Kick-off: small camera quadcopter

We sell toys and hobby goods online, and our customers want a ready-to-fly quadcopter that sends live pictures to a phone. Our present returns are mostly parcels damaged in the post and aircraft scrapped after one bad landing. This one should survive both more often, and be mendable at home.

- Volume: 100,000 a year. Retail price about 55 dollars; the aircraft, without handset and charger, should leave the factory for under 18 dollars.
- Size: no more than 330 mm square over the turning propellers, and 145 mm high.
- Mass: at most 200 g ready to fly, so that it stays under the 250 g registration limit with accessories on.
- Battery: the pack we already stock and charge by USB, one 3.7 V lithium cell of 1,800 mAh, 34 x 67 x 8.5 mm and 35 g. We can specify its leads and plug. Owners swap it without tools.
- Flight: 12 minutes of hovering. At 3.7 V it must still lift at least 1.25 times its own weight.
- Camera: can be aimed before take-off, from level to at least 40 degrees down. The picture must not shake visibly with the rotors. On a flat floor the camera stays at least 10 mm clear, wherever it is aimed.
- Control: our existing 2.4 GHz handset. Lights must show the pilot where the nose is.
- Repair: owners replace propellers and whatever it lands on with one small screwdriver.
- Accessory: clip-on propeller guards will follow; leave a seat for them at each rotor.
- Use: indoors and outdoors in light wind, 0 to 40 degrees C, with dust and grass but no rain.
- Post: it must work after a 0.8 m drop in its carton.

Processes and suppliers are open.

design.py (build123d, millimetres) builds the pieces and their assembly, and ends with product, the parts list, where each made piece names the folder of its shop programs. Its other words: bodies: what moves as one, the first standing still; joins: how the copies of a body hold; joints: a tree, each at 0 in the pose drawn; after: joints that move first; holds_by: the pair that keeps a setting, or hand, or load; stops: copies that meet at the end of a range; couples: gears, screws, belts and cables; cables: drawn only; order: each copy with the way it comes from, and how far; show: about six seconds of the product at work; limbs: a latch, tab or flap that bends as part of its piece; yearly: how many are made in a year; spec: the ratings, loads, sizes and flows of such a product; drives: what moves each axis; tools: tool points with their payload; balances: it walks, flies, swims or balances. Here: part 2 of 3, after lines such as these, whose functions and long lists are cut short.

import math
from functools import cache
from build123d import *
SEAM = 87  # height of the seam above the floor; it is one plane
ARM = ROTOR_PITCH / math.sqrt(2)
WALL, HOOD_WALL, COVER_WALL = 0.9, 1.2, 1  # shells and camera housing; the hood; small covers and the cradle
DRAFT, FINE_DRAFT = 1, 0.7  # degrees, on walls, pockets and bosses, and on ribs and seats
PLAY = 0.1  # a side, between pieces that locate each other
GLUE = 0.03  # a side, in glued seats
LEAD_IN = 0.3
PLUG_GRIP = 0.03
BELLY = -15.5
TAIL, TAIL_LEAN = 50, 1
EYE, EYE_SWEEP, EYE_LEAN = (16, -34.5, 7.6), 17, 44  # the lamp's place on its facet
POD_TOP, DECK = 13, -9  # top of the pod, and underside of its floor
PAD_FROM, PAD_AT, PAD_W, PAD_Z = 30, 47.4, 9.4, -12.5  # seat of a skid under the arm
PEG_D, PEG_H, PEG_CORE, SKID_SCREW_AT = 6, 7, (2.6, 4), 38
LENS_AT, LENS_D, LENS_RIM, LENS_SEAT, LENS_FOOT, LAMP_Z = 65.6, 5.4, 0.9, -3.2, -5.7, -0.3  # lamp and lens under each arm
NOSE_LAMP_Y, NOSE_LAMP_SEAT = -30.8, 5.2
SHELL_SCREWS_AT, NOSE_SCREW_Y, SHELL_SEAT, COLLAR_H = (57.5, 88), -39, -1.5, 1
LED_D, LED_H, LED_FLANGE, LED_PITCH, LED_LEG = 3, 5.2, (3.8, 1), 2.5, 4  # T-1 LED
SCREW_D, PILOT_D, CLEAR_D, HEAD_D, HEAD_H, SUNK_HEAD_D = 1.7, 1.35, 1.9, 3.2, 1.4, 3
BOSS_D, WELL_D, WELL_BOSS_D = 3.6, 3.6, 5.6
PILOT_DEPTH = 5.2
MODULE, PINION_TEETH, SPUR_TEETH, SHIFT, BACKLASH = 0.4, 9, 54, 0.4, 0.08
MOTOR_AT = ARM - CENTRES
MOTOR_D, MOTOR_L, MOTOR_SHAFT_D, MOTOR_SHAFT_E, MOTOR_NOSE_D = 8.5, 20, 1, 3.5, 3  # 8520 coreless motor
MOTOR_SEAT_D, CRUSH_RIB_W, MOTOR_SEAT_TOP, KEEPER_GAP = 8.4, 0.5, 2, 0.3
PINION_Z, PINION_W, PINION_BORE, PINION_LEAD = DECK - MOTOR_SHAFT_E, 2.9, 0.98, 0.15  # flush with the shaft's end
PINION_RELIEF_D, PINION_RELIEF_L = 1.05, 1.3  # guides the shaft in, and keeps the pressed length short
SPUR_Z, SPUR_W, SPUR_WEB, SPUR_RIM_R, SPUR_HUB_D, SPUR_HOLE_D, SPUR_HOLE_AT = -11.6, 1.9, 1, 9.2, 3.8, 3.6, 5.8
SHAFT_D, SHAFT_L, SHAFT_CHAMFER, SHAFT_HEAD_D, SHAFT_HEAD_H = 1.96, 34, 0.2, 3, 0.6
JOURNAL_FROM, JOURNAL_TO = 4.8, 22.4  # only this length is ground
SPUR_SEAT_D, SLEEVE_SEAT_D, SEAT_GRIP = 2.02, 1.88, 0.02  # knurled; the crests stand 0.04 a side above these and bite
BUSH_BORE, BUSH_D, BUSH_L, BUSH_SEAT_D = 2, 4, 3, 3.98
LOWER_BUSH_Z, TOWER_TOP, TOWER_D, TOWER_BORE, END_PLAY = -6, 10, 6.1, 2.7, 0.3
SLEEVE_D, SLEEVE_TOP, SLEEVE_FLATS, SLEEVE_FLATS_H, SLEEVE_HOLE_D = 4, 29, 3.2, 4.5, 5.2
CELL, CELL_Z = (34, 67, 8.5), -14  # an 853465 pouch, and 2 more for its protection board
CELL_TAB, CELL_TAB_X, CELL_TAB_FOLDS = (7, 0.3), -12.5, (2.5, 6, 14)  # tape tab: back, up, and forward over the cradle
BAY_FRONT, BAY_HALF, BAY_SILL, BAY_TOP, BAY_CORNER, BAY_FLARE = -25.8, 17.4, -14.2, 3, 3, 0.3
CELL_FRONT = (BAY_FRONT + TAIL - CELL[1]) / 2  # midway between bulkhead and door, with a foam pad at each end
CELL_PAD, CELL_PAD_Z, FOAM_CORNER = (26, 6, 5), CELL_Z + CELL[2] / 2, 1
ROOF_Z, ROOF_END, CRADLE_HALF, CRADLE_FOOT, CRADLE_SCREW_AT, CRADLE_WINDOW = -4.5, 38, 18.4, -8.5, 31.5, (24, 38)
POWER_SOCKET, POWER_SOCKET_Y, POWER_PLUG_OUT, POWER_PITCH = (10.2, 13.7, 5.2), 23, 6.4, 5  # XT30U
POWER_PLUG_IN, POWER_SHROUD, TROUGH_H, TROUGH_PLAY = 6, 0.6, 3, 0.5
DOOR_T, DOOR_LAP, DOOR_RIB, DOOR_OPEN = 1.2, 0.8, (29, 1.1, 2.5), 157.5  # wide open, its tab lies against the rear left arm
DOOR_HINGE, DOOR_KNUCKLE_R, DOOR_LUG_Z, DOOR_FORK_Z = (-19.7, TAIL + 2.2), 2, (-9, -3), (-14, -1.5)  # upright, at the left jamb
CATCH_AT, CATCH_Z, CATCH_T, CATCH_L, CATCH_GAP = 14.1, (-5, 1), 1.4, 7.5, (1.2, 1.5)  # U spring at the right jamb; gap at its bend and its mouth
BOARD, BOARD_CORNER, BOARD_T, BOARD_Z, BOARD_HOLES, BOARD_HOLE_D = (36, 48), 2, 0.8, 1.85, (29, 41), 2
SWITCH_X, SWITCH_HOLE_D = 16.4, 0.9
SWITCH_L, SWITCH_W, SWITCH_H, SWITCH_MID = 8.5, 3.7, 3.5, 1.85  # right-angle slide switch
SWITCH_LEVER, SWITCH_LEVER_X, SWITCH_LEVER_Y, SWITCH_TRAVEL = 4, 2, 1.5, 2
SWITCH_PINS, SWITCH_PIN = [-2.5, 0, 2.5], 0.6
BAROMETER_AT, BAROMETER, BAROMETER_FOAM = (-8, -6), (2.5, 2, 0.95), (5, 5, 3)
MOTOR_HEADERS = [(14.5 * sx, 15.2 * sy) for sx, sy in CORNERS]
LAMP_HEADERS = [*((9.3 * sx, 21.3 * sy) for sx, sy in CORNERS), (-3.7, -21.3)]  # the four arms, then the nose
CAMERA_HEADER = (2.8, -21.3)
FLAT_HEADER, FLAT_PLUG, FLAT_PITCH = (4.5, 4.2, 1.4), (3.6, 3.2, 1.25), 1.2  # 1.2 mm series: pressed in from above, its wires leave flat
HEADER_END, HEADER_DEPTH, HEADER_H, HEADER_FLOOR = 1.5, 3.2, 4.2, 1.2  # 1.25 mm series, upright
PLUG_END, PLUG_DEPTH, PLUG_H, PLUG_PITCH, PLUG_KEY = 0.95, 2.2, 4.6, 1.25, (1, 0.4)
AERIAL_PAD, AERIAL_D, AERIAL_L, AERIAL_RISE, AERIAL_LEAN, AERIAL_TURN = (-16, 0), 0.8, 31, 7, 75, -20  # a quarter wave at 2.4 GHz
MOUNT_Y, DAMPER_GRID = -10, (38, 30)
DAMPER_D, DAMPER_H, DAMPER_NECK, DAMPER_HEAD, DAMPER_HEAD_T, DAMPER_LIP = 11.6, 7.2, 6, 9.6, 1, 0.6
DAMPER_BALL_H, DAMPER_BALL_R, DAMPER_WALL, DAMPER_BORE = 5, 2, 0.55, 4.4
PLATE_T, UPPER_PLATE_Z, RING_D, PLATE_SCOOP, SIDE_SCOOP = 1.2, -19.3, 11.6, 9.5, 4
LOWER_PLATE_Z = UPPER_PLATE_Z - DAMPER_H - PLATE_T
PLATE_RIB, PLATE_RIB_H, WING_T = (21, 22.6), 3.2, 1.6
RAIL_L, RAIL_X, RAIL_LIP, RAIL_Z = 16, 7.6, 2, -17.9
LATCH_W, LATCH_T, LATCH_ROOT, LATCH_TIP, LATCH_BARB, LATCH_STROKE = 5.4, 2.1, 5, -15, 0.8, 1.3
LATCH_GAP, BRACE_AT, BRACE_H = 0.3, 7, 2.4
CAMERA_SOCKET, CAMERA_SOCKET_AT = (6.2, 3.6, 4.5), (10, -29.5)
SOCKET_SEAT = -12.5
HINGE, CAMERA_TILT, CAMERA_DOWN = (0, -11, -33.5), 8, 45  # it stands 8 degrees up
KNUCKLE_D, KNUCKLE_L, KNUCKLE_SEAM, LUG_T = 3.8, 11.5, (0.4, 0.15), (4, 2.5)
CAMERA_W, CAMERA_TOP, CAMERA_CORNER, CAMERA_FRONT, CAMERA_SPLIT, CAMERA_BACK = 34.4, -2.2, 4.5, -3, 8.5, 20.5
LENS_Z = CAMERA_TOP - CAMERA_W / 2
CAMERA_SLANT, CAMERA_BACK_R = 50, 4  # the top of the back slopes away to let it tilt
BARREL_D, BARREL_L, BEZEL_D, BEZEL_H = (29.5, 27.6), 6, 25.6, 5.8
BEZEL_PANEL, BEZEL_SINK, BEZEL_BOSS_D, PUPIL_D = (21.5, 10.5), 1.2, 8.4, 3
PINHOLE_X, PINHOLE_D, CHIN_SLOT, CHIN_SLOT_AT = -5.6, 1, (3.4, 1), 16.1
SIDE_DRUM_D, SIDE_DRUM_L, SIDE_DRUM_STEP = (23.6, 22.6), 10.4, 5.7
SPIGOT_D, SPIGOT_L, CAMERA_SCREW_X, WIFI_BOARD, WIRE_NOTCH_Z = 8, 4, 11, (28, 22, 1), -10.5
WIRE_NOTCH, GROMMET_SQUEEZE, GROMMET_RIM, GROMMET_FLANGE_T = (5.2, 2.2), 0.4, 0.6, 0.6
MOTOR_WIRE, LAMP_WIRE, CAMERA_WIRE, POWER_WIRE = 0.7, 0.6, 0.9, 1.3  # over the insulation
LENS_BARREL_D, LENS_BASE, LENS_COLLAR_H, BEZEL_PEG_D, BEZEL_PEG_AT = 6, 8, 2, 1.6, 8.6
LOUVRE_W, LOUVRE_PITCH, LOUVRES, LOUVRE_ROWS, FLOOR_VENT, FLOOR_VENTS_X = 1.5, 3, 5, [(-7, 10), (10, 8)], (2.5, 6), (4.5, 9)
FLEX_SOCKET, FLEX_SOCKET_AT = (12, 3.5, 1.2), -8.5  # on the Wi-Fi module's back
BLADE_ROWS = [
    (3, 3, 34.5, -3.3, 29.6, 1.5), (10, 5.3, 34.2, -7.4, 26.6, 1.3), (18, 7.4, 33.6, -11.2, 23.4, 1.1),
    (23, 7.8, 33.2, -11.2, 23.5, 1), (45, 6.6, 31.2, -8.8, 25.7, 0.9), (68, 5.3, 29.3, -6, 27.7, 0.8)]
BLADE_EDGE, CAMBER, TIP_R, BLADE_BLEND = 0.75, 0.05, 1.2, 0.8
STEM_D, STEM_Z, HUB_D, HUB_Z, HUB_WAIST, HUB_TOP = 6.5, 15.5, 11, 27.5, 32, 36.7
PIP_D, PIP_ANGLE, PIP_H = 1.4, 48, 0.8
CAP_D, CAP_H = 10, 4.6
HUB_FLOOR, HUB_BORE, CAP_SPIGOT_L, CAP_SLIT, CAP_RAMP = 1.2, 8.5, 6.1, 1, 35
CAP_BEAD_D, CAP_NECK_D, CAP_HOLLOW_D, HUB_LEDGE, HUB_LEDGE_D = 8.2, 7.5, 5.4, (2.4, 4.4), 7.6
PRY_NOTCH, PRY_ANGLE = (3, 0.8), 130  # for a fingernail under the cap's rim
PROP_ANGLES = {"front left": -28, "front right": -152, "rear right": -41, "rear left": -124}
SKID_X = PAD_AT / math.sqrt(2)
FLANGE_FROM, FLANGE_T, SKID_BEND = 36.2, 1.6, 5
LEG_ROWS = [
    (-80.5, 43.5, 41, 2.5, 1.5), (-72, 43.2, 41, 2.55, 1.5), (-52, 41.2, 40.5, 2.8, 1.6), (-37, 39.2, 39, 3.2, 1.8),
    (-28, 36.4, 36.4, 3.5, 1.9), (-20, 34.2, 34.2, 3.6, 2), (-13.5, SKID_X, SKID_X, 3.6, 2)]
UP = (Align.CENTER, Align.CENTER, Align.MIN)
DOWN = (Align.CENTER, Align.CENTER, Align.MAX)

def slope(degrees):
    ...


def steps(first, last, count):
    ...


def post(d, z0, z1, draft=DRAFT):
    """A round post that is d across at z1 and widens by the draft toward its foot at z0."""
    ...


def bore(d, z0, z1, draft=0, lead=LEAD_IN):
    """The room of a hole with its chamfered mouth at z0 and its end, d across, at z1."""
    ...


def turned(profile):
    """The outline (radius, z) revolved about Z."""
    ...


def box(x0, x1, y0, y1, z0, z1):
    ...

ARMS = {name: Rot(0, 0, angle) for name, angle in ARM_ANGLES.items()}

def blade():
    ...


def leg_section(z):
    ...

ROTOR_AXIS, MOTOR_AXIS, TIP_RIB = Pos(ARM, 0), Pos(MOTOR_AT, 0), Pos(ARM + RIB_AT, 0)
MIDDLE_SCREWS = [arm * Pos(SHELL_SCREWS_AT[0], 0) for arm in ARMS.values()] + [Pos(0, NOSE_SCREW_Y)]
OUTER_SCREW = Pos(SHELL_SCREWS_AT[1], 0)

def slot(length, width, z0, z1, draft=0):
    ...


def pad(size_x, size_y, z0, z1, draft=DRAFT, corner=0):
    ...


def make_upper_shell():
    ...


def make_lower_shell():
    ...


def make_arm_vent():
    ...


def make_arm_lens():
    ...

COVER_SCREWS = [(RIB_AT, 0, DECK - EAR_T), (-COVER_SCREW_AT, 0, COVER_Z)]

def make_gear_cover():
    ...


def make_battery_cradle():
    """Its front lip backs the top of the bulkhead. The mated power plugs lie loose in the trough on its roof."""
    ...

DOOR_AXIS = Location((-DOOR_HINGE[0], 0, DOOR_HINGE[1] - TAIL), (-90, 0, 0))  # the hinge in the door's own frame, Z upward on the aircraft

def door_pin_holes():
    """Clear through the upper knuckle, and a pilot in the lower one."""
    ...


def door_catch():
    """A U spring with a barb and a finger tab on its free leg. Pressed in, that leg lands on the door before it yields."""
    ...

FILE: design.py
def make_battery_door():
    """Built lying on its inner face; Y is up on the aircraft. It swings on a screw at one side and clicks shut at the other."""
    half, foot, top = BAY_HALF + DOOR_LAP, BAY_SILL - DOOR_LAP, BAY_TOP + DOOR_LAP
    axis_x, _, axis_z = DOOR_AXIS.position
    with BuildPart() as door:
        with BuildSketch():
            with Locations((0, (top + foot) / 2)):
                RectangleRounded(2 * half, top - foot, BAY_CORNER)
        extrude(amount=DOOR_T)
        fillet(door.edges().group_by(Axis.Z)[-1], 0.4)
        with BuildSketch(Plane.XZ.offset(-DOOR_FORK_Z[1])):
            with Locations((axis_x, axis_z)):
                Circle(DOOR_KNUCKLE_R)
            Polygon((axis_x - 9, 0), (axis_x - 2, 0), (axis_x, axis_z - DOOR_KNUCKLE_R), (axis_x, axis_z), (axis_x - 1.2, axis_z + 1.5),
                    (axis_x - 9, DOOR_T / 2), align=None)
        extrude(amount=DOOR_FORK_Z[1] - DOOR_FORK_Z[0], dir=(0, -1, 0))
        add(box(axis_x - DOOR_KNUCKLE_R - 2 * PLAY, axis_x + 3, DOOR_LUG_Z[0] - 2 * PLAY, DOOR_LUG_Z[1] + 2 * PLAY, -1, 6), mode=Mode.SUBTRACT)
        add(door_pin_holes(), mode=Mode.SUBTRACT)
        add(box(CATCH_GAP[1] / 2 - CATCH_AT, -half, CATCH_Z[0] - 0.5, CATCH_Z[1] + 0.5, 0, DOOR_T), mode=Mode.SUBTRACT)
        add(door_catch())
        with Locations((0, BAY_SILL + 2 * PLAY + DOOR_RIB[1] / 2), (0, BAY_TOP - 2 * PLAY - DOOR_RIB[1] / 2)):
            add(pad(*DOOR_RIB[:2], 0, -DOOR_RIB[2]))  # ribs that stiffen it and locate it in the mouth
    return door.part


def flange_underside():
    """All that lies above the underside of a skid's flanges, which falls toward the parting for draft."""
    ridge = PAD_Z - FLANGE_T
    with BuildPart() as above:
        with BuildSketch(Plane.XZ):
            Polygon((SKID_X, ridge), (SKID_X + 30, ridge + 30 * slope(DRAFT)), (SKID_X + 30, 10), (SKID_X - 30, 10),
                (SKID_X - 30, ridge + 30 * slope(DRAFT)), align=None)
        extrude(amount=70, both=True)
    return above.part


SKID_SCREW_Z = PAD_Z - FLANGE_T + (SKID_X - (SKID_SCREW_AT + HEAD_D / 2) / math.sqrt(2)) * slope(DRAFT)


def make_skid():
    foot_z, _, foot_y = LEG_ROWS[0][:3]
    with BuildPart() as flange:
        with Locations(((FLANGE_FROM + PAD_AT) / 2, 0)):
            add(slot(PAD_AT - FLANGE_FROM + PAD_W, PAD_W, PAD_Z - FLANGE_T - 1, PAD_Z, DRAFT))
        with Locations((PAD_AT, 0)):
            add(post(PEG_D, PAD_Z, PAD_Z + PEG_H))
        chamfer(flange.edges().group_by(Axis.Z)[-1], LEAD_IN)
        with Locations((PAD_AT, 0, PAD_Z + PEG_H)):
            add(post(PEG_CORE[0], 0, -PEG_CORE[1], 2 * DRAFT), mode=Mode.SUBTRACT)
        with Locations((SKID_SCREW_AT, 0, PAD_Z)):
            Hole(CLEAR_D / 2)
    with BuildPart() as skid:
        add(Solid.make_loft([leg_section(z) for z in steps(foot_z, LEG_ROWS[-1][0], 16)]))
        heel = Solid.revolve(Face(leg_section(foot_z)), 90, Axis((0, foot_y - SKID_BEND, foot_z), (-1, 0, 0)))
        add(heel)
        extrude(heel.faces().filter_by(Plane.XZ)[0], amount=foot_y - SKID_BEND, dir=(0, -1, 0))
        add((ARMS["rear right"] * flange.part) & flange_underside())
        mirror(about=Plane.XZ)
    return skid.part


# ---------------------------------------------------------------- drives

def gear_outline(teeth, shift, backlash):
    """Involute teeth of 20 degrees, the first on +X."""
    pitch_r, angle = MODULE * teeth / 2, math.radians(20)
    base_r, root_r, tip_r = pitch_r * math.cos(angle), pitch_r + MODULE * (shift - 1.25), pitch_r + MODULE * (shift + 1)
    half = (MODULE * (math.pi / 2 + 2 * shift * math.tan(angle)) - backlash) / (2 * pitch_r) + math.tan(angle) - angle

    def flank(radius, tooth, side):
        roll = math.acos(min(base_r / radius, 1))
        turn = 2 * math.pi * tooth / teeth + side * (half - math.tan(roll) + roll)
        return radius * math.cos(turn), radius * math.sin(turn)

    start_r = max(base_r, root_r)
    edges = []
    for tooth in range(teeth):
        for side in (-1, 1):
            edges.append(Edge.make_three_point_arc(*(flank(r, tooth, side) for r in (start_r, (start_r + tip_r) / 2, tip_r))))
            if root_r < base_r:
                edges.append(Edge.make_line(flank(root_r, tooth, side), flank(base_r, tooth, side)))
        edges.append(Edge.make_line(flank(tip_r, tooth, -1), flank(tip_r, tooth, 1)))
        edges.append(Edge.make_line(flank(root_r, tooth, 1), flank(root_r, tooth + 1, -1)))
    return Face(Wire(edges))


def make_pinion():
    """The motor's maker presses it on flush, backing the shaft's other end before the brush cap is closed."""
    with BuildPart() as pinion:
        extrude(gear_outline(PINION_TEETH, SHIFT, 0), amount=PINION_W, dir=(0, 0, 1))
        add(bore(PINION_RELIEF_D, PINION_W, PINION_W - PINION_RELIEF_L, lead=PINION_LEAD), mode=Mode.SUBTRACT)
        with Locations((0, 0, PINION_W)):
            Hole(PINION_BORE / 2)
    return pinion.part


SPUR_HUB_H = LOWER_BUSH_Z - END_PLAY - SPUR_Z


def head_recess():
    return post(SHAFT_HEAD_D + 2 * PLAY, 0, SHAFT_HEAD_H)


def make_spur_gear():
    """It slips over the journal and is pressed down onto the shaft's head, which then takes the rotor's lift."""
    with BuildPart() as gear:
        extrude(gear_outline(SPUR_TEETH, -SHIFT, BACKLASH), amount=SPUR_W, dir=(0, 0, 1))
        add(post(2 * SPUR_RIM_R, SPUR_W, SPUR_WEB, 3 * DRAFT), mode=Mode.SUBTRACT)
        add(post(SPUR_HUB_D, SPUR_WEB, SPUR_HUB_H))
        add([head_recess(), bore(SPUR_SEAT_D - SEAT_GRIP, SHAFT_HEAD_H, SPUR_HUB_H, lead=0.1)], mode=Mode.SUBTRACT)
        with PolarLocations(SPUR_HOLE_AT, 6):
            Hole(SPUR_HOLE_D / 2)
    return gear.part


def shaft_profile(journal_d):
    """Head, the spur's seat, the journal, and the sleeve's seat, whose knurl passes through the bushes."""
    head, spur, journal, sleeve = SHAFT_HEAD_D / 2, SPUR_SEAT_D / 2, journal_d / 2, SLEEVE_SEAT_D / 2
    return [(0, 0), (head - 0.15, 0), (head, 0.15), (head, SHAFT_HEAD_H), (spur, SHAFT_HEAD_H), (spur, JOURNAL_FROM - 0.1), (journal, JOURNAL_FROM),
            (journal, JOURNAL_TO), (sleeve, JOURNAL_TO + 0.2), (sleeve, SHAFT_L - SHAFT_CHAMFER), (sleeve - SHAFT_CHAMFER, SHAFT_L), (0, SHAFT_L)]


def make_rotor_shaft():
    """The knurls are drawn plain, at their mean diameters"""
    with BuildPart() as shaft:
        with BuildSketch(Plane.XZ):
            Polygon(*shaft_profile(SHAFT_D), align=None)
        revolve(axis=Axis.Z)
    return shaft.part


def sleeve_bores():
    """The lower bore bottoms on the shaft's end, which sets the rotor's end play; its mouth is wider, to clear the journal."""
    seat = bore(SLEEVE_SEAT_D - SEAT_GRIP, TOWER_TOP, SPUR_Z + SHAFT_L).fuse(bore(BUSH_BORE, TOWER_TOP, SPUR_Z + JOURNAL_TO + 0.5, lead=0.2))
    return [seat, bore(PILOT_D, SLEEVE_TOP, SPUR_Z + SHAFT_L + WALL, lead=0.2)]


def drive_flats(play):
    """What the two flats take from the top of the sleeve. They key the propeller, so that its screw carries no torque."""
    return [box(-3, 3, side * (SLEEVE_FLATS / 2 + play), side * 3, SLEEVE_TOP - SLEEVE_FLATS_H + 2 * play, SLEEVE_TOP) for side in (1, -1)]


def make_shaft_sleeve():
    with BuildPart() as sleeve:
        add(post(SLEEVE_D, STEM_Z, SLEEVE_TOP, FINE_DRAFT))
        extrude(sleeve.faces().sort_by(Axis.Z)[0], amount=STEM_Z - TOWER_TOP)
        add(drive_flats(0), mode=Mode.SUBTRACT)
        chamfer(sleeve.edges().group_by(Axis.Z)[-1], 0.2)
        add(sleeve_bores(), mode=Mode.SUBTRACT)
    return sleeve.part


def hub_cup():
    return bore(HUB_BORE, HUB_TOP, SLEEVE_TOP + HUB_FLOOR, FINE_DRAFT, 0.2)


def ledge_windows():
    """The ways up through the hub's floor for the pins that form the undersides of its two ledges."""
    width, high = HUB_LEDGE
    return [Pos(0, side * (HUB_LEDGE_D / 2 + 2 * PLAY)) * pad(width + 0.4, 1.1, HUB_Z, HUB_TOP - high, FINE_DRAFT) for side in (1, -1)]


def stem_bore():
    """It has the sleeve's taper and flats. Four crush ribs along it centre the propeller and hold it square."""
    with BuildPart() as room:
        add(bore(SLEEVE_D + 2 * PLAY, STEM_Z, SLEEVE_TOP, FINE_DRAFT, 0.2))
        with Locations((0, 0, STEM_Z + 2 * LEAD_IN)):
            with PolarLocations(SLEEVE_D / 2, 4, 45):
                Box(1, CRUSH_RIB_W, SLEEVE_TOP - STEM_Z, align=UP, mode=Mode.SUBTRACT)
        add(post(SLEEVE_D - SEAT_GRIP, STEM_Z, SLEEVE_TOP, FINE_DRAFT))
        add(drive_flats(PLAY / 2), mode=Mode.SUBTRACT)
    return room.part


def make_propeller_a():
    """Turns anticlockwise, seen from above."""
    hub_r, stem_r = HUB_D / 2, STEM_D / 2
    with BuildPart() as propeller:
        add(turned([(0, STEM_Z), (stem_r - 0.1, STEM_Z), (stem_r + 0.1, HUB_Z), (hub_r - 0.5, HUB_Z), (hub_r - 0.1, HUB_Z + 0.4),
                    (hub_r, HUB_WAIST), (hub_r - 0.1, HUB_TOP), (0, HUB_TOP)]))
        with PolarLocations(0, 2):
            add(blade())
        fillet([edge for edge in propeller.edges().filter_by(GeomType.BSPLINE)
                if all(math.hypot(end.X, end.Y) < hub_r + PLAY for end in edge.vertices())], BLADE_BLEND)
        with PolarLocations(CAP_D / 2 + PIP_D / 2 + PLAY / 2, 2, PIP_ANGLE):
            add(post(PIP_D - 0.1, BLADE_ROWS[0][2] - 0.5, HUB_TOP + PIP_H))
        add(hub_cup(), mode=Mode.SUBTRACT)
        with BuildPart():  # two ledges that the cap's bead snaps under
            with Locations((0, 0, HUB_TOP)):
                Box(HUB_LEDGE[0], HUB_BORE + WALL, HUB_LEDGE[1], align=DOWN)
            add(bore(HUB_LEDGE_D, HUB_TOP, HUB_WAIST, FINE_DRAFT, 0.3), mode=Mode.SUBTRACT)
        with PolarLocations(hub_r - 0.5, 1, PRY_ANGLE):
            add(pad(3, PRY_NOTCH[0], HUB_TOP, HUB_TOP - PRY_NOTCH[1]), mode=Mode.SUBTRACT)
        add(ledge_windows(), mode=Mode.SUBTRACT)
        add(stem_bore(), mode=Mode.SUBTRACT)
        with Locations((0, 0, HUB_TOP)):
            Hole(CLEAR_D / 2)
    return propeller.part


def make_propeller_b():
    """Turns clockwise."""
    with BuildPart() as propeller:
        add(make_propeller_a())
        mirror(about=Plane.XZ, mode=Mode.REPLACE)
    return propeller.part


def cap_slits():
    return [box(-x / 2, x / 2, -y / 2, y / 2, -CAP_SPIGOT_L, 0) for x, y in ((CAP_D, CAP_SLIT), (CAP_SLIT, CAP_D))]


def make_propeller_cap():
    """Four fingers, with beads that reach 0.3 under the ledges and have a ramp each way: a thumb clicks it in, and a nail lifts it off."""
    bead, neck, hollow, ledge = CAP_BEAD_D / 2, CAP_NECK_D / 2, CAP_HOLLOW_D / 2, HUB_LEDGE[1]
    crest = ledge + (bead - neck) / slope(CAP_RAMP)
    with BuildPart() as cap:
        with BuildSketch(Plane.XZ):
            with BuildLine():
                TangentArc((0, CAP_H), (CAP_D / 2, 0), tangent=(1, 0))
                Polyline((CAP_D / 2, 0), (neck, 0), (neck, -ledge), (bead, -crest), (bead, -crest - 0.3),
                         (neck - 0.1, -CAP_SPIGOT_L), (hollow + 0.1, -CAP_SPIGOT_L), (hollow, 1.2))
                TangentArc((0, CAP_H - 1.2), (hollow, 1.2), tangent=(1, 0))
                Line((0, CAP_H - 1.2), (0, CAP_H))
            make_face()
        revolve(axis=Axis.Z)
        add(cap_slits(), mode=Mode.SUBTRACT)
    return cap.part


# ---------------------------------------------------------------- camera and its mount

def plate_outline(scoop):
    grid_x, grid_y = DAMPER_GRID
    with BuildSketch() as outline:
        Rectangle(grid_x, grid_y)
        with GridLocations(0, grid_y, 1, 2):
            Ellipse((grid_x - RING_D) / 2 + 0.3, scoop, mode=Mode.SUBTRACT)
        with GridLocations(grid_x, 0, 2, 1):
            Ellipse(SIDE_SCOOP, (grid_y - RING_D) / 2 + 0.3, mode=Mode.SUBTRACT)
        with GridLocations(grid_x, grid_y, 2, 2):
            Circle(RING_D / 2)
            Circle(DAMPER_NECK / 2, mode=Mode.SUBTRACT)
    return outline.sketch


WING_Z = RAIL_Z + WALL - UPPER_PLATE_Z
WING_ROOT = RAIL_X - RAIL_LIP - 2 * PLAY


def wing_windows():
    return [box(side * WING_ROOT, side * (RAIL_X - 2 * PLAY), -RAIL_L / 2, RAIL_L / 2, 0, WING_Z) for side in (1, -1)]


def make_upper_plate():
    wing_back, wing_tip, wing_top = WING_ROOT - WING_T, RAIL_X - 2 * PLAY, BELLY - 2 * PLAY - UPPER_PLATE_Z
    (frame_x, frame_y), inner_x = PLATE_RIB, wing_back + WING_ROOT
    with BuildPart() as plate:
        with BuildSketch():
            add(plate_outline(3))
            with Locations((0, LATCH_ROOT)):
                Rectangle(LATCH_W + 2, LATCH_ROOT - LATCH_TIP + 1, align=(Align.CENTER, Align.MAX), mode=Mode.SUBTRACT)
                Rectangle(LATCH_W, LATCH_ROOT - LATCH_TIP, align=(Align.CENTER, Align.MAX))  # sprung tongue
        extrude(amount=PLATE_T)
        add(box(-LATCH_W / 2, LATCH_W / 2, LATCH_TIP, (frame_y - PLATE_T) / 2, 0, PLATE_T - LATCH_T))  # its keel, rooted in the cross rib
        with Locations((0, (PLATE_T - frame_y) / 2)):
            add(pad(inner_x, PLATE_T, PLATE_T - LATCH_T - LATCH_STROKE, -PLATE_RIB_H))  # bar that stops it before it yields
        with BuildSketch(Plane.XZ):
            Polygon((wing_back, PLATE_T), (WING_ROOT, PLATE_T), (WING_ROOT, WING_Z), (wing_tip, WING_Z), (wing_tip, wing_top),
                    (wing_back + 0.2, wing_top), align=None)
            mirror(about=Plane.YZ)
        extrude(amount=RAIL_L / 2, both=True)
        with BuildSketch(Plane.YZ):
            with Locations((LATCH_GAP - RAIL_L / 2, PLATE_T)):
                Polygon((0, 0), (2.5, 0), (0.5, LATCH_BARB), (0, LATCH_BARB), align=None)  # lets go when the tongue's tip is pulled down
        extrude(amount=LATCH_W / 2, both=True)
        add(wing_windows(), mode=Mode.SUBTRACT)
        with Locations((0, (frame_y - PLATE_T) / 2)):
            add(pad(frame_x, PLATE_T, 0, -PLATE_RIB_H))  # cross rib
        with Locations(*[(side * (frame_x + inner_x) / 4, (PLATE_T - frame_y) / 2) for side in (1, -1)]):
            add(pad((frame_x - inner_x) / 2, PLATE_T, 0, -PLATE_RIB_H))  # the same in front, open for the tongue
        for span in (frame_x - PLATE_T, inner_x):  # ribs outside the windows and under the wings
            with GridLocations(span, 0, 2, 1):
                add(pad(PLATE_T, frame_y, 0, -PLATE_RIB_H))
    return plate.part


PLATE_HINGE = Pos(0, HINGE[1] - MOUNT_Y, HINGE[2] - LOWER_PLATE_Z)


def lug_holes():
    along_x = PLATE_HINGE * Rot(0, 90, 0)
    return [along_x * post(CLEAR_D, 0, 40, 0), along_x * post(PILOT_D, -40, 0, 0)]


def braces():
    """Ribs on the lower plate, from over each lug to its two dampers and across between the lugs"""
    to_damper = Vector(DAMPER_GRID[0] / 2 - BRACE_AT, DAMPER_GRID[1] / 2)
    length = to_damper.length - DAMPER_D / 2 - 0.3
    with BuildPart() as ribs:
        with Locations(Location((BRACE_AT, 0), math.degrees(math.atan2(to_damper.Y, to_damper.X))) * Pos(length / 2, 0)):
            add(pad(length, PLATE_T, PLATE_T, PLATE_T + BRACE_H))
        mirror(about=Plane.XZ)
        mirror(about=Plane.YZ)
        add(pad(2 * BRACE_AT + PLATE_T, PLATE_T, PLATE_T, PLATE_T + BRACE_H))
    return ribs.part


def make_lower_plate():
    """The flanks of its two lugs are the stops of the camera's tilt."""
    rise = LOWER_PLATE_Z - HINGE[2]
    with BuildPart() as plate:
        with BuildSketch():
            add(plate_outline(PLATE_SCOOP))
        extrude(amount=PLATE_T)
        add(braces())
        with BuildPart():
            with BuildSketch(Plane.YZ):
                with Locations((HINGE[1] - MOUNT_Y, -rise)):
                    add(lug_outline())
            extrude(amount=KNUCKLE_L, both=True)
            cheeks = [Pos(side * (KNUCKLE_L + thick) / 2, 0) * pad(thick + 2 * rise * slope(FINE_DRAFT), 20, 0, -2 * rise, FINE_DRAFT)
                      for side, thick in zip((-1, 1), LUG_T)]
            add(Compound(cheeks), mode=Mode.INTERSECT)
        add(lug_holes(), mode=Mode.SUBTRACT)
    return plate.part


def lug_outline():
    """Round about the hinge, with a toe and a heel on which the camera's roof lands at the ends of its tilt."""
    rise, roof = LOWER_PLATE_Z - HINGE[2], -CAMERA_TOP + CAMERA_SPLIT * slope(DRAFT)
    on_roof = lambda y, tilt: Vector(y, -roof + y * slope(DRAFT)).rotate(Axis.Z, tilt)
    toe, heel = on_roof(-2.2, -CAMERA_TILT), on_roof(4, CAMERA_DOWN)
    round_from, round_to = (Vector(0, 0.15 - roof).rotate(Axis.Z, tilt) for tilt in (-CAMERA_TILT, CAMERA_DOWN))
    with BuildSketch() as outline:
        with BuildLine():
            RadiusArc(round_from, round_to, 0.15 - roof)
            Polyline(round_to, heel, (heel.X + 0.3, rise), (toe.X - 0.3, rise), toe, round_from)
        make_face()
    return outline.sketch


def damper_ball(inset):
    with BuildPart() as ball:
        Cylinder(DAMPER_D / 2 - inset, DAMPER_BALL_H - 2 * inset)
        fillet(ball.edges().filter_by(GeomType.CIRCLE), DAMPER_BALL_R - inset)
    return ball.part


def damper_core():
    with BuildPart() as core:
        add(damper_ball(DAMPER_WALL))
        Cylinder(DAMPER_BORE / 2, DAMPER_H + 2 * (PLATE_T + DAMPER_HEAD_T))
    return core.part


def make_damper():
    """A thin ball of 30 Shore A, free of its two lips: 0.13 N/mm. The camera bounces at 31 Hz, well under the rotors' 80 to 105."""
    with BuildPart() as damper:
        add(damper_ball(0))
        Cylinder(DAMPER_NECK / 2, DAMPER_H + 2 * PLATE_T)
        with Locations(*[(0, 0, side * (DAMPER_H - DAMPER_LIP) / 2) for side in (1, -1)]):
            Cylinder(DAMPER_D / 2 - 0.1, DAMPER_LIP)
        with Locations(Pos(0, 0, DAMPER_H / 2 + PLATE_T), Location((0, 0, -DAMPER_H / 2 - PLATE_T), (180, 0, 0))):
            Cone(DAMPER_HEAD / 2, DAMPER_HEAD / 2 - 0.5, DAMPER_HEAD_T, align=UP)
        add(damper_core(), mode=Mode.SUBTRACT)
    return damper.part


FORWARD = Location((0, CAMERA_SPLIT, LENS_Z), (90, 0, 0))  # on the housing's seam, Z along the lens axis
LEFTWARD = Location((-CAMERA_W / 2, CAMERA_SPLIT, LENS_Z), (0, -90, 0))
FRONT_DEPTH, BACK_DEPTH = CAMERA_SPLIT - CAMERA_FRONT, CAMERA_BACK - CAMERA_SPLIT
CAMERA_SCREWS = [(side * CAMERA_SCREW_X, 0) for side in (1, -1)]
CAMERA_SEAT, CAMERA_SOCKET_DEPTH = -2, 0.8


def camera_half(depth, inset):
    """A tapering square body from the housing's seam, in the frame of the lens axis."""
    with BuildPart() as half:
        add(pad(CAMERA_W - 2 * inset, CAMERA_W - 2 * inset, 0, depth - math.copysign(inset, depth), DRAFT, CAMERA_CORNER - inset))
        if depth < 0:
            fillet(half.edges().group_by(Axis.Z)[0], CAMERA_BACK_R - inset)
            slant = Vector(0, math.cos(math.radians(CAMERA_SLANT)), -math.sin(math.radians(CAMERA_SLANT)))
            split(bisect_by=Plane(Vector(0, CAMERA_W / 2, -0.6) - slant * inset, z_dir=slant), keep=Keep.BOTTOM)
        else:
            fillet(half.edges().group_by(Axis.Z)[-1], 1.4 - inset)
    return half.part


def drum_spigot():
    """The drum's half-round spigot and its bore. It lies wholly on the front half, so that the back comes off past the drum."""
    on_side = Location((-CAMERA_W / 2, 0, 0), (0, -90, 0))
    spigot = on_side * turned([(0, -0.5), (SPIGOT_D / 2, -0.5), (SPIGOT_D / 2, SPIGOT_L), (0, SPIGOT_L + 0.4)])
    return spigot.split(Plane.XY, Keep.TOP), on_side * post(SPIGOT_D - 2 * WALL, -2, SPIGOT_L - WALL, 0)


def knuckle_hole():
    return Rot(0, 90, 0) * post(CLEAR_D, -KNUCKLE_L / 2, 40, 0)


def chin_slot():
    """The vent under the lens barrel."""
    return Pos(0, -CHIN_SLOT_AT) * slot(*CHIN_SLOT, FRONT_DEPTH, FRONT_DEPTH - 2 * WALL)

def boss_cores():
    """They core the screw bosses from under the bezel."""
    return [Pos(at) * post(BOSS_D - WALL, FRONT_DEPTH, PILOT_DEPTH + 0.6) for at in CAMERA_SCREWS]


def sensor_pocket():
    """Square, for the lens module's base: it keeps the horizon level."""
    mouth = FRONT_DEPTH - WALL - LENS_COLLAR_H
    with BuildPart() as pocket:
        add(pad(LENS_BASE + PLAY, LENS_BASE + PLAY, FRONT_DEPTH, mouth, 0))
        add(pad(LENS_BASE + PLAY + 2 * LEAD_IN, LENS_BASE + PLAY + 2 * LEAD_IN, mouth, mouth + 2 * LEAD_IN, 40))
    return pocket.part


def make_camera_front():
    spigot, spigot_bore = drum_spigot()
    with BuildPart() as housing:
        add([camera_half(FRONT_DEPTH, 0), spigot])
        with Locations((0, 0, FRONT_DEPTH)):
            Cone(BARREL_D[0] / 2, BARREL_D[1] / 2, BARREL_L, align=UP)
            add(bore(BEZEL_D + 2 * GLUE, BARREL_L, 0, FINE_DRAFT, 0.1), mode=Mode.SUBTRACT)
        add([camera_half(FRONT_DEPTH, WALL), spigot_bore], mode=Mode.SUBTRACT)
        add(pad(LENS_BASE + 2 * WALL + 0.3, LENS_BASE + 2 * WALL + 0.3, FRONT_DEPTH - WALL, FRONT_DEPTH - WALL - LENS_COLLAR_H))
        add(sensor_pocket(), mode=Mode.SUBTRACT)
        with Locations((0, BEZEL_PEG_AT)):
            add(bore(BEZEL_PEG_D + PLAY, FRONT_DEPTH, FRONT_DEPTH - WALL, lead=0.2), mode=Mode.SUBTRACT)
        add(chin_slot(), mode=Mode.SUBTRACT)
        with Locations(*CAMERA_SCREWS):
            add([post(BOSS_D, FRONT_DEPTH - WALL, -CAMERA_SOCKET_DEPTH, FINE_DRAFT),
                post(BOSS_D + 1.2, FRONT_DEPTH - WALL, WIFI_BOARD[2], FINE_DRAFT)])
            add(bore(PILOT_D, -CAMERA_SOCKET_DEPTH, PILOT_DEPTH - 0.4), mode=Mode.SUBTRACT)
        add(boss_cores(), mode=Mode.SUBTRACT)
    with BuildPart() as front:
        add(FORWARD * housing.part)
        with BuildSketch(Plane.YZ):
            Circle(KNUCKLE_D / 2)
            Rectangle(KNUCKLE_D, 0.6 - CAMERA_TOP, align=(Align.CENTER, Align.MAX))
        extrude(amount=KNUCKLE_L / 2, both=True)
        with BuildSketch(Plane.YZ):  # the seam round its middle
            with Locations((0, -KNUCKLE_D / 2)):
                Rectangle(KNUCKLE_D + 1, KNUCKLE_D + 1, align=(Align.CENTER, Align.MIN))
            Circle(KNUCKLE_D / 2 - KNUCKLE_SEAM[1], mode=Mode.SUBTRACT)
            Rectangle(KNUCKLE_D - 2 * KNUCKLE_SEAM[1], KNUCKLE_D, align=(Align.CENTER, Align.MAX), mode=Mode.SUBTRACT)
        extrude(amount=KNUCKLE_SEAM[0] / 2, both=True, mode=Mode.SUBTRACT)
        add(knuckle_hole(), mode=Mode.SUBTRACT)
    return front.part


def wire_notch():
    return Pos(CAMERA_W / 2, WIRE_NOTCH_Z - LENS_Z) * pad(4, WIRE_NOTCH[0], 0, -WIRE_NOTCH[1], 0)


GROMMET_L = WALL + PLAY + 2 * GROMMET_FLANGE_T


def grommet_slot():
    return slot(2 * PLUG_PITCH + CAMERA_WIRE, CAMERA_WIRE, -GROMMET_L / 2, GROMMET_L / 2)


def make_grommet():
    """The camera's halves squeeze it on the three wires, and its flanges take their pull."""
    width, high = WIRE_NOTCH
    with BuildPart() as grommet:
        Box(width + PLAY, high + GROMMET_SQUEEZE, GROMMET_L)
        with Locations(*[(0, 0, side * (GROMMET_L - GROMMET_FLANGE_T) / 2) for side in (1, -1)]):
            Box(width + 2 * GROMMET_RIM, high + 2 * GROMMET_RIM, GROMMET_FLANGE_T)
        add(grommet_slot(), mode=Mode.SUBTRACT)
    return grommet.part


def floor_vents():
    return [Pos(side * x, -CAMERA_W / 2) * pad(FLOOR_VENT[0], 4, 0, -FLOOR_VENT[1], 2 * DRAFT) for x in FLOOR_VENTS_X for side in (1, -1)]


def make_camera_back():
    """Air for the Wi-Fi module comes in through the floor and the lower louvres, and leaves by those in the sloping top."""
    with BuildPart() as housing:
        add(camera_half(-BACK_DEPTH, 0))
        add([camera_half(-BACK_DEPTH, WALL), wire_notch(), *floor_vents()], mode=Mode.SUBTRACT)
        for height, length in LOUVRE_ROWS:
            with Locations(Location((0, height), 90)):
                with GridLocations(0, LOUVRE_PITCH, 1, LOUVRES):
                    add(slot(length, LOUVRE_W, 0, -BACK_DEPTH), mode=Mode.SUBTRACT)
        with Locations(*CAMERA_SCREWS):
            add(post(WELL_BOSS_D, WALL - BACK_DEPTH, 0, FINE_DRAFT))
            add([post(WELL_D, -BACK_DEPTH, CAMERA_SEAT, FINE_DRAFT), post(CLEAR_D, CAMERA_SEAT, 0, 0),
                bore(BOSS_D + 2 * PLAY, 0, -CAMERA_SOCKET_DEPTH, lead=0.2)], mode=Mode.SUBTRACT)
    with BuildPart() as back:
        add(FORWARD * housing.part)
    return back.part


def make_side_drum():
    wide, narrow = (d / 2 for d in SIDE_DRUM_D)
    with BuildPart() as drum:
        add(turned([(0, 0), (wide, 0), (wide - 0.1, SIDE_DRUM_STEP - 0.3), (narrow, SIDE_DRUM_STEP), (narrow - 0.1, SIDE_DRUM_L),
            (0, SIDE_DRUM_L)]))
        fillet(drum.edges().group_by(Axis.Z)[-1], 0.9)
        add(post(2 * (narrow - COVER_WALL) - 0.2, 0, SIDE_DRUM_L - COVER_WALL, 3 * DRAFT), mode=Mode.SUBTRACT)
        add(post(SPIGOT_D + 2 * COVER_WALL + 0.2, SIDE_DRUM_L - COVER_WALL, 0))
        add(bore(SPIGOT_D, 0, SIDE_DRUM_L - COVER_WALL, FINE_DRAFT, 0.2), mode=Mode.SUBTRACT)
        with Locations((0, COVER_WALL / 2 + PLAY)):
            add(pad(SPIGOT_D + COVER_WALL, COVER_WALL + 0.3, SIDE_DRUM_L - COVER_WALL, 0, FINE_DRAFT))  # web that clocks it on the spigot's flat
    return drum.part


LENS_SEAT_Z = BEZEL_H - 0.3 - COVER_WALL


def make_bezel():
    panel = BEZEL_H - BEZEL_SINK
    with BuildPart() as bezel:
        add(post(BEZEL_D - 0.2, 0, BEZEL_H, FINE_DRAFT))
        chamfer(bezel.edges().group_by(Axis.Z)[-1], LEAD_IN)
        add(post(BEZEL_D - 2 * COVER_WALL - 0.3, 0, BEZEL_H - COVER_WALL), mode=Mode.SUBTRACT)
        with BuildPart(mode=Mode.ADD):
            add(pad(BEZEL_PANEL[0] + 2 * COVER_WALL, BEZEL_PANEL[1] + 2 * COVER_WALL, BEZEL_H - COVER_WALL, panel - COVER_WALL, 0))
            Cylinder(BEZEL_D / 2 - COVER_WALL / 2, BEZEL_H, align=UP, mode=Mode.INTERSECT)
        add(pad(*BEZEL_PANEL, BEZEL_H, panel, 5 * DRAFT, 0.6), mode=Mode.SUBTRACT)
        with Locations((0, 0, panel)):
            Cone(BEZEL_BOSS_D / 2, BEZEL_BOSS_D / 2 - 0.3, BEZEL_SINK - 0.3, align=UP)
        add(post(LENS_BARREL_D + 2 * COVER_WALL, panel - COVER_WALL, 0.5))
        add([bore(LENS_BARREL_D + 2 * GLUE, 0.5, LENS_SEAT_Z, FINE_DRAFT, 0.2),
            bore(PUPIL_D, BEZEL_H - 0.3, LENS_SEAT_Z, lead=0.4)], mode=Mode.SUBTRACT)
        with Locations((0, BEZEL_PEG_AT)):
            add(post(BEZEL_PEG_D, BEZEL_H - COVER_WALL, -WALL - LEAD_IN, FINE_DRAFT))  # keeps the panel level
        chamfer(bezel.edges().group_by(Axis.Z)[0], 0.2)
        with Locations((PINHOLE_X, 0, BEZEL_H)):
            Hole(PINHOLE_D / 2)
    return bezel.part


# ---------------------------------------------------------------- board and foam

def make_flight_board():
    with BuildPart() as board:
        with BuildSketch():
            RectangleRounded(*BOARD, BOARD_CORNER)
            with GridLocations(*BOARD_HOLES, 2, 2):
                Circle(BOARD_HOLE_D / 2, mode=Mode.SUBTRACT)
            with Locations(*[(SWITCH_X, y) for y in SWITCH_PINS]):
                Circle(SWITCH_HOLE_D / 2, mode=Mode.SUBTRACT)
        extrude(amount=BOARD_T)
    return board.part


def foam(size):
    with BuildPart() as block:
        with BuildSketch():
            RectangleRounded(*size[:2], FOAM_CORNER)
        extrude(amount=size[2])
    return block.part


def make_cell_pad():
    return foam(CELL_PAD)


def make_barometer_foam():
    return foam(BAROMETER_FOAM)


# ---------------------------------------------------------------- bought parts

def cross_recess(top):
    with BuildPart() as recess:
        with Locations((0, 0, top)):
            Box(1.7, 0.4, 0.8, align=DOWN)
            Box(0.4, 1.7, 0.8, align=DOWN)
    return recess.part


def make_pan_screw(length):
    with BuildPart() as screw:
        add(turned([(0, -length), (0.15, -length), (SCREW_D / 2, 0.8 * SCREW_D - length), (SCREW_D / 2, 0), (HEAD_D / 2, 0),
            (HEAD_D / 2, HEAD_H), (0, HEAD_H)]))
        fillet(screw.edges().group_by(Axis.Z)[-1], 0.55)
        add(cross_recess(HEAD_H), mode=Mode.SUBTRACT)
    return screw.part


def make_sunk_screw(length):
    with BuildPart() as screw:
        add(turned([(0, -length), (0.15, -length), (SCREW_D / 2, 0.8 * SCREW_D - length),
            (SCREW_D / 2, (SCREW_D - SUNK_HEAD_D) / 2), (SUNK_HEAD_D / 2, 0), (0, 0)]))
        add(cross_recess(0.2), mode=Mode.SUBTRACT)
    return screw.part


def make_motor_can():
    with BuildPart() as can:
        Cylinder(MOTOR_D / 2, MOTOR_L, align=DOWN)
        fillet(can.edges().group_by(Axis.Z)[-1], 0.4)
        Cylinder(MOTOR_NOSE_D / 2, 0.5, align=UP)
        with Locations((0, 0, -MOTOR_L)):
            Cylinder(MOTOR_D / 2 - 0.5, 0.8, mode=Mode.SUBTRACT)  # the brush cap lies inside the rim
        with Locations((0, 0, 0.5)):
            Hole(MOTOR_SHAFT_D / 2 + 0.03, MOTOR_L - 1.5)
    return can.part


def make_motor_shaft():
    with BuildPart() as shaft:
        with Locations((0, 0, MOTOR_SHAFT_E)):
            Cylinder(MOTOR_SHAFT_D / 2, MOTOR_SHAFT_E + MOTOR_L - 3, align=DOWN)
        chamfer(shaft.edges().group_by(Axis.Z)[-1], 0.1)
    return shaft.part


def make_bush():
    with BuildPart() as bush:
        Cylinder(BUSH_D / 2, BUSH_L, align=UP)
        Hole(BUSH_BORE / 2)
        chamfer(bush.edges().filter_by(GeomType.CIRCLE), 0.15)
    return bush.part


def make_led():
    with BuildPart() as led:
        Cylinder(LED_D / 2, LED_H, align=UP)
        fillet(led.edges().group_by(Axis.Z)[-1], LED_D / 2 - 0.05)
        Cylinder(LED_FLANGE[0] / 2, LED_FLANGE[1], align=UP)
        with GridLocations(LED_PITCH, 0, 2, 1):
            Box(0.5, 0.5, LED_LEG, align=DOWN)
    return led.part


def make_cell():
    width, length, thick = CELL
    back, up, forward = CELL_TAB_FOLDS
    with BuildPart() as cell:
        Box(width, length, thick, align=(Align.CENTER, Align.MIN, Align.MIN))
        fillet(cell.edges().filter_by(Axis.Y), 0.3 * thick)
        fillet(cell.faces().filter_by(Plane.XZ).edges(), 0.6)
        with BuildSketch(Plane.YZ.offset(CELL_TAB_X)):  # tape tab that pulls it from the bay; it springs out when the door opens
            with BuildLine():
                foot, fold = thick - 0.5, length + back
                FilletPolyline((length - 1, foot), (fold, foot), (fold, foot + up), (fold - forward, foot + up), radius=1.5)
            trace(line_width=CELL_TAB[1])
        extrude(amount=CELL_TAB[0] / 2, both=True)
    return cell.part


def keyed_bar(inset, start, end):
    """The XT30's section, with two corners cut off against reversing."""
    width, _, high = POWER_SOCKET
    with BuildPart() as bar:
        add(box(inset - width / 2, width / 2 - inset, start, end, inset, high - inset))
        chamfer(bar.edges().filter_by(Axis.Y).group_by(Axis.X)[-1], 1.5 - 0.6 * inset)
    return bar.part


def make_power_socket():
    length = POWER_SOCKET[1]
    with BuildPart() as socket:
        add(keyed_bar(0, 0, length))
        add(keyed_bar(POWER_SHROUD, length - POWER_PLUG_IN, length), mode=Mode.SUBTRACT)
    return socket.part


def make_power_plug():
    length = POWER_SOCKET[1]
    with BuildPart() as plug:
        add(keyed_bar(0, length, length + POWER_PLUG_OUT))
        add(keyed_bar(POWER_SHROUD - PLUG_GRIP / 2, length - POWER_PLUG_IN, length))
    return plug.part


def plug_body(pins, inset=0):
    """A 1.25 mm plug standing on its tip, with a rib on one side against reversing."""
    with BuildPart() as body:
        Box((pins - 1) * PLUG_PITCH + 2 * (PLUG_END - inset), PLUG_DEPTH - 2 * inset, PLUG_H, align=UP)
        with Locations((0, PLUG_DEPTH / 2)):
            Box(PLUG_KEY[0], 2 * (PLUG_KEY[1] - inset), PLUG_H, align=UP)
    return body.part


def make_plug(pins):
    with BuildPart() as plug:
        add(plug_body(pins))
        chamfer(plug.edges().group_by(Axis.Z)[0], 0.15)
    return plug.part


def make_header(pins):
    with BuildPart() as header:
        with Locations((0, PLUG_KEY[1] / 2)):
            Box((pins - 1) * PLUG_PITCH + 2 * HEADER_END, HEADER_DEPTH, HEADER_H, align=UP)
        with Locations((0, 0, HEADER_FLOOR)):
            add(plug_body(pins, PLUG_GRIP / 2), mode=Mode.SUBTRACT)
    return header.part


def flat_plug_body(inset=0):
    """A 1.2 mm plug whose wires leave along X; two ears at that end key it."""
    length, width, high = FLAT_PLUG
    with BuildPart() as body:
        Box(length - 2 * inset, width - 1 - 2 * inset, high, align=UP)
        with Locations((length / 4, 0)):
            Box(1, width - 2 * inset, high, align=UP)
    return body.part


def make_motor_plug():
    with BuildPart() as plug:
        add(flat_plug_body())
        chamfer(plug.edges().group_by(Axis.Z)[0], 0.15)
    return plug.part


FLAT_FLOOR = 0.4


def make_motor_header():
    with BuildPart() as header:
        Box(*FLAT_HEADER, align=UP)
        with Locations((0, 0, FLAT_FLOOR)):
            add(flat_plug_body(PLUG_GRIP / 2), mode=Mode.SUBTRACT)
            Box(FLAT_HEADER[0], FLAT_PITCH + MOTOR_WIRE + PLAY, FLAT_HEADER[2], align=(Align.MIN, Align.CENTER, Align.MIN), mode=Mode.SUBTRACT)
    return header.part


def make_camera_socket():
    width, depth, high = CAMERA_SOCKET
    with BuildPart() as socket:
        Box(width, depth, SOCKET_SEAT - BELLY, align=DOWN)
        Box(width + 1.2, depth + 1.2, high - SOCKET_SEAT + BELLY, align=UP)
        with Locations(Rot(180, 0, 0)):
            add(plug_body(3, PLUG_GRIP / 2), mode=Mode.SUBTRACT)
    return socket.part


def make_switch_body():
    with BuildPart() as body:
        with Locations(Location((0, 0, SWITCH_MID), (90, 0, 0))):
            Box(SWITCH_L - 0.4, SWITCH_W - 0.4, SWITCH_H)  # base
            with Locations((0, 0, 0.4)):
                Box(SWITCH_L, SWITCH_W, SWITCH_H - 0.8)  # steel frame folded round it
            with Locations((0, 0, SWITCH_H / 2)):
                Box(SWITCH_LEVER_X + SWITCH_TRAVEL + 0.2, SWITCH_LEVER_Y + 0.2, 2, mode=Mode.SUBTRACT)
        with Locations(*[(x, 0, -1.2) for x in SWITCH_PINS]):
            Box(SWITCH_PIN, 0.4, 4)
    return body.part


def make_switch_lever():
    with BuildPart() as lever:
        with Locations(Location((-SWITCH_TRAVEL / 2, 0, SWITCH_MID), (90, 0, 0))):
            with Locations((0, 0, SWITCH_H / 2 - 0.95)):
                Box(SWITCH_LEVER_X, SWITCH_LEVER_Y, SWITCH_LEVER + 0.95, align=UP)
    return lever.part


def make_barometer():
    with BuildPart() as sensor:
        Box(*BAROMETER, align=UP)
        with Locations((0.7, 0, BAROMETER[2])):
            Hole(0.15, 0.3)  # vent
    return sensor.part


def make_aerial():
    with BuildPart() as aerial:
        with BuildLine(Plane.YZ) as path:
            run, lean = AERIAL_L - AERIAL_RISE, math.radians(AERIAL_LEAN)
            FilletPolyline((0, 0), (0, AERIAL_RISE), (run * math.sin(lean), AERIAL_RISE + run * math.cos(lean)), radius=4 * AERIAL_D)
        with BuildSketch():
            Circle(AERIAL_D / 2)
        sweep(path=path.wire())
    return aerial.part


def make_lens_module():
    with BuildPart() as module:
        Cylinder(LENS_BARREL_D / 2, 5, align=DOWN)
        Cylinder(PUPIL_D / 2 - 0.2, 0.6, align=UP)
        fillet(module.edges().group_by(Axis.Z)[-1], 0.5)
        with Locations((0, 0, -5)):
            Box(LENS_BASE, LENS_BASE, 3, align=DOWN)
    return module.part


def make_wifi_board():
    with BuildPart() as module:
        with BuildSketch():
            RectangleRounded(*WIFI_BOARD[:2], 2)
            with Locations(*CAMERA_SCREWS):
                Circle(BOSS_D / 2 + 2 * PLAY, mode=Mode.SUBTRACT)
        extrude(amount=WIFI_BOARD[2])
        with Locations((0, 3, 0)):
            Box(12, 11, 1.8, align=DOWN)  # radio, under its shield
        with Locations((0, 3, WIFI_BOARD[2])):
            Box(7, 7, 0.9, align=UP)  # image processor
        with Locations((0, FLEX_SOCKET_AT, 0)):
            Box(*FLEX_SOCKET, align=DOWN)  # in reach while the housing's back is off
    return module.part


# ---------------------------------------------------------------- places

AIRFRAME = Pos(0, 0, SEAM)
ON_ARM = {name: AIRFRAME * arm for name, arm in ARMS.items()}
ROTORS = {name: Pos((arm * ROTOR_AXIS).position) * Rot(0, 0, PROP_ANGLES[name]) for name, arm in ON_ARM.items()}
OVER = Rot(180, 0, 0)
MOUNT = AIRFRAME * Pos(0, MOUNT_Y, 0)
CAMERA = AIRFRAME * Pos(HINGE) * Rot(-CAMERA_TILT, 0, 0)
BEZEL = CAMERA * FORWARD * Pos(0, 0, FRONT_DEPTH)
GROMMET = CAMERA * FORWARD * Location(Plane(((CAMERA_W - WALL) / 2, WIRE_NOTCH_Z - LENS_Z, -WIRE_NOTCH[1] / 2), (0, 1, 0), (1, 0, 0)))
SWITCH_PLACE = AIRFRAME * Pos(SWITCH_X, 0, BOARD_Z) * Rot(0, 0, -90) * OVER
POWER_PLACE = AIRFRAME * Pos(0, POWER_SOCKET_Y, ROOF_Z + COVER_WALL)
SOCKET_PLACE = AIRFRAME * Pos(*CAMERA_SOCKET_AT, SOCKET_SEAT)
DOOR = AIRFRAME * Pos(0, TAIL, 0) * Rot(0, 0, 180) * Rot(90, 0, 0)
ON_BOARD = AIRFRAME * Pos(0, 0, BOARD_Z + BOARD_T)
MOTOR_PLACES = [ON_BOARD * Location(at, 0 if at[0] > 0 else 180) for at in MOTOR_HEADERS]
LAMP_PLACES, LINK_PLACE = [ON_BOARD * Pos(at) for at in LAMP_HEADERS], ON_BOARD * Pos(CAMERA_HEADER)
ARM_LAMP = Pos(LENS_AT, 0, LAMP_Z + LED_FLANGE[1]) * OVER
NOSE_LAMPS = [AIRFRAME * Location((side * EYE[0], NOSE_LAMP_Y + LED_FLANGE[1], EYE[2]), (90, 0, 0)) for side in (-1, 1)]
SHELL_SCREWS = [*MIDDLE_SCREWS, *(arm * OUTER_SCREW for arm in ARMS.values())]
SCREW_L = {"Shell screw": 6, "Cradle screw": 5, "Board screw": 5, "Skid screw": 6, "Propeller screw": 6, "Camera screw": 6,
    "Door screw": 12, "Hinge screw": 18}
SUNK_SCREW_L = {"Pod screw": 14, "Cover screw": 8}


def on_arms(place):
    return [arm * place for arm in ON_ARM.values()]


def point(place, *local):
    return list((place * Pos(*local)).position)


def way(place, *local):
    return list(Vector(point(place, *local)) - place.position)


if __name__ == "__main__":
    screws = {length: make_pan_screw(length) for length in set(SCREW_L.values())}
    screw = {name: screws[length] for name, length in SCREW_L.items()} | {
        name: make_sunk_screw(length) for name, length in SUNK_SCREW_L.items()}
    vent, lens, cover, skid, damper = make_arm_vent(), make_arm_lens(), make_gear_cover(), make_skid(), make_damper()
    can, motor_shaft, pinion, spur, shaft = make_motor_can(), make_motor_shaft(), make_pinion(), make_spur_gear(), make_rotor_shaft()
    bush, sleeve, cap, led = make_bush(), make_shaft_sleeve(), make_propeller_cap(), make_led()
    propeller_a, propeller_b, cell_pad = make_propeller_a(), make_propeller_b(), make_cell_pad()
    motor_header, motor_plug = make_motor_header(), make_motor_plug()
    lamp_header, lamp_plug, camera_plug = make_header(2), make_plug(2), make_plug(3)
    assembly = Compound(children=[
        AIRFRAME * make_lower_shell(),  # Lower shell-1
        AIRFRAME * make_upper_shell(),  # Upper shell-1
        *[arm * vent for arm in ON_ARM.values()],  # Arm vent
        *[place * lens for place in on_arms(Pos(LENS_AT, 0))],  # Arm lens
        *[place * led for place in on_arms(ARM_LAMP)],  # Arm lamp
        *[place * led for place in NOSE_LAMPS],  # Nose lamp
        *[place * cover for place in on_arms(ROTOR_AXIS)],  # Gear cover
        *[AIRFRAME * Rot(0, 0, turn) * skid for turn in (180, 0)],  # Skid
        *[place * bush for z in (LOWER_BUSH_Z, TOWER_TOP - BUSH_L) for place in on_arms(Pos(ARM, 0, z))],  # Bush
        *[place * can for place in on_arms(Pos(MOTOR_AT, 0, DECK) * OVER)],  # Motor can
        *[place * motor_shaft for place in on_arms(Pos(MOTOR_AT, 0, DECK) * OVER)],  # Motor shaft
        *[place * pinion for place in on_arms(Pos(MOTOR_AT, 0, PINION_Z))],  # Pinion
        *[place * spur for place in on_arms(Pos(ARM, 0, SPUR_Z) * Rot(0, 0, 180 / SPUR_TEETH))],  # Spur gear
        *[place * shaft for place in on_arms(Pos(ARM, 0, SPUR_Z))],  # Rotor shaft
        *[rotor * sleeve for rotor in ROTORS.values()],  # Shaft sleeve
        *[ROTORS[name] * propeller_a for name in ("front left", "rear right")],  # Propeller A
        *[ROTORS[name] * propeller_b for name in ("front right", "rear left")],  # Propeller B
        *[rotor * Pos(0, 0, HUB_TOP) * cap for rotor in ROTORS.values()],  # Propeller cap
        AIRFRAME * make_battery_cradle(),  # Battery cradle-1
        AIRFRAME * Location((0, BAY_FRONT, CELL_PAD_Z), (-90, 0, 0)) * cell_pad,  # Cell pad-1
        AIRFRAME * Location((0, TAIL, CELL_PAD_Z), (90, 0, 0)) * cell_pad,  # Cell pad-2
        AIRFRAME * Pos(0, CELL_FRONT, CELL_Z) * make_cell(),  # Flight cell-1
        POWER_PLACE * make_power_socket(),  # Power socket-1
        POWER_PLACE * make_power_plug(),  # Power plug-1
        DOOR * make_battery_door(),  # Battery door-1
        AIRFRAME * Pos(0, 0, BOARD_Z) * make_flight_board(),  # Flight board-1
        ON_BOARD * Pos(BAROMETER_AT) * make_barometer(),  # Barometer-1
        ON_BOARD * Pos(BAROMETER_AT) * make_barometer_foam(),  # Barometer foam-1
        ON_BOARD * Location(AERIAL_PAD, AERIAL_TURN) * make_aerial(),  # Aerial-1
        *[place * motor_header for place in MOTOR_PLACES],  # Motor header
        *[place * Pos(0, 0, FLAT_FLOOR) * motor_plug for place in MOTOR_PLACES],  # Motor plug
        *[place * lamp_header for place in LAMP_PLACES],  # Lamp header
        *[place * Pos(0, 0, HEADER_FLOOR) * lamp_plug for place in LAMP_PLACES],  # Lamp plug
        LINK_PLACE * make_header(3),  # Camera header-1
        SWITCH_PLACE * make_switch_body(),  # Power switch-1
        SWITCH_PLACE * make_switch_lever(),  # Switch lever-1
        SOCKET_PLACE * make_camera_socket(),  # Camera socket-1
        SOCKET_PLACE * OVER * camera_plug,  # Camera plug-1
        LINK_PLACE * Pos(0, 0, HEADER_FLOOR) * camera_plug,  # Camera plug-2
        MOUNT * Pos(0, 0, UPPER_PLATE_Z) * make_upper_plate(),  # Upper plate-1
        MOUNT * Pos(0, 0, LOWER_PLATE_Z) * make_lower_plate(),  # Lower plate-1
        *[MOUNT * Pos(0, 0, UPPER_PLATE_Z - DAMPER_H / 2) * place * damper
            for place in GridLocations(*DAMPER_GRID, 2, 2).local_locations],  # Damper
        CAMERA * make_camera_front(),  # Camera front-1
        CAMERA * make_camera_back(),  # Camera back-1
        CAMERA * LEFTWARD * make_side_drum(),  # Side drum-1
        GROMMET * make_grommet(),  # Grommet-1
        BEZEL * make_bezel(),  # Bezel-1
        BEZEL * Pos(0, 0, LENS_SEAT_Z) * make_lens_module(),  # Lens module-1
        CAMERA * FORWARD * make_wifi_board(),  # Wi-Fi module-1
        *[AIRFRAME * place * Pos(0, 0, SHELL_SEAT) * OVER * screw["Shell screw"] for place in SHELL_SCREWS],  # Shell screw
        *[place * screw["Pod screw"] for place in on_arms(ROTOR_AXIS * Pos(COVER_SCREWS[0]) * OVER)],  # Pod screw
        *[place * screw["Cover screw"] for place in on_arms(ROTOR_AXIS * Pos(COVER_SCREWS[1]) * OVER)],  # Cover screw
        *[place * screw["Cradle screw"] for place in on_arms(Pos(CRADLE_SCREW_AT, 0, ROOF_Z + COVER_WALL))],  # Cradle screw
        *[ON_BOARD * place * screw["Board screw"] for place in GridLocations(*BOARD_HOLES, 2, 2).local_locations],  # Board screw
        *[place * screw["Skid screw"] for place in on_arms(Pos(SKID_SCREW_AT, 0, SKID_SCREW_Z) * OVER)],  # Skid screw
        *[rotor * Pos(0, 0, SLEEVE_TOP + HUB_FLOOR) * screw["Propeller screw"] for rotor in ROTORS.values()],  # Propeller screw
        *[CAMERA * FORWARD * Pos(*at, CAMERA_SEAT) * OVER * screw["Camera screw"] for at in CAMERA_SCREWS],  # Camera screw
        AIRFRAME * Pos(*DOOR_HINGE, DOOR_FORK_Z[1]) * screw["Door screw"],  # Door screw-1
        AIRFRAME * Pos(HINGE) * Rot(0, 90, 0) * Pos(0, 0, KNUCKLE_L / 2 + LUG_T[1]) * screw["Hinge screw"],  # Hinge screw-1
    ])


# ---------------------------------------------------------------- wiring

def lead(d, colour, *stops):
    """A wire through (point, direction) stops on the frame, or (body, point, direction) elsewhere."""
    return {"d": d, "finish": f"{colour} plastic", "through": [list(stop) if len(stop) == 3 else ["frame", *stop] for stop in stops]}


def stop(place, at, heading):
    return point(place, *at), way(place, *Vector(heading).normalized())


def from_plug(place, pin):
    """Where a wire leaves an upright plug on the board, so many pitches from its middle."""
    return stop(place, (pin * PLUG_PITCH, 0, HEADER_FLOOR + PLUG_H), (0, 0, 1))
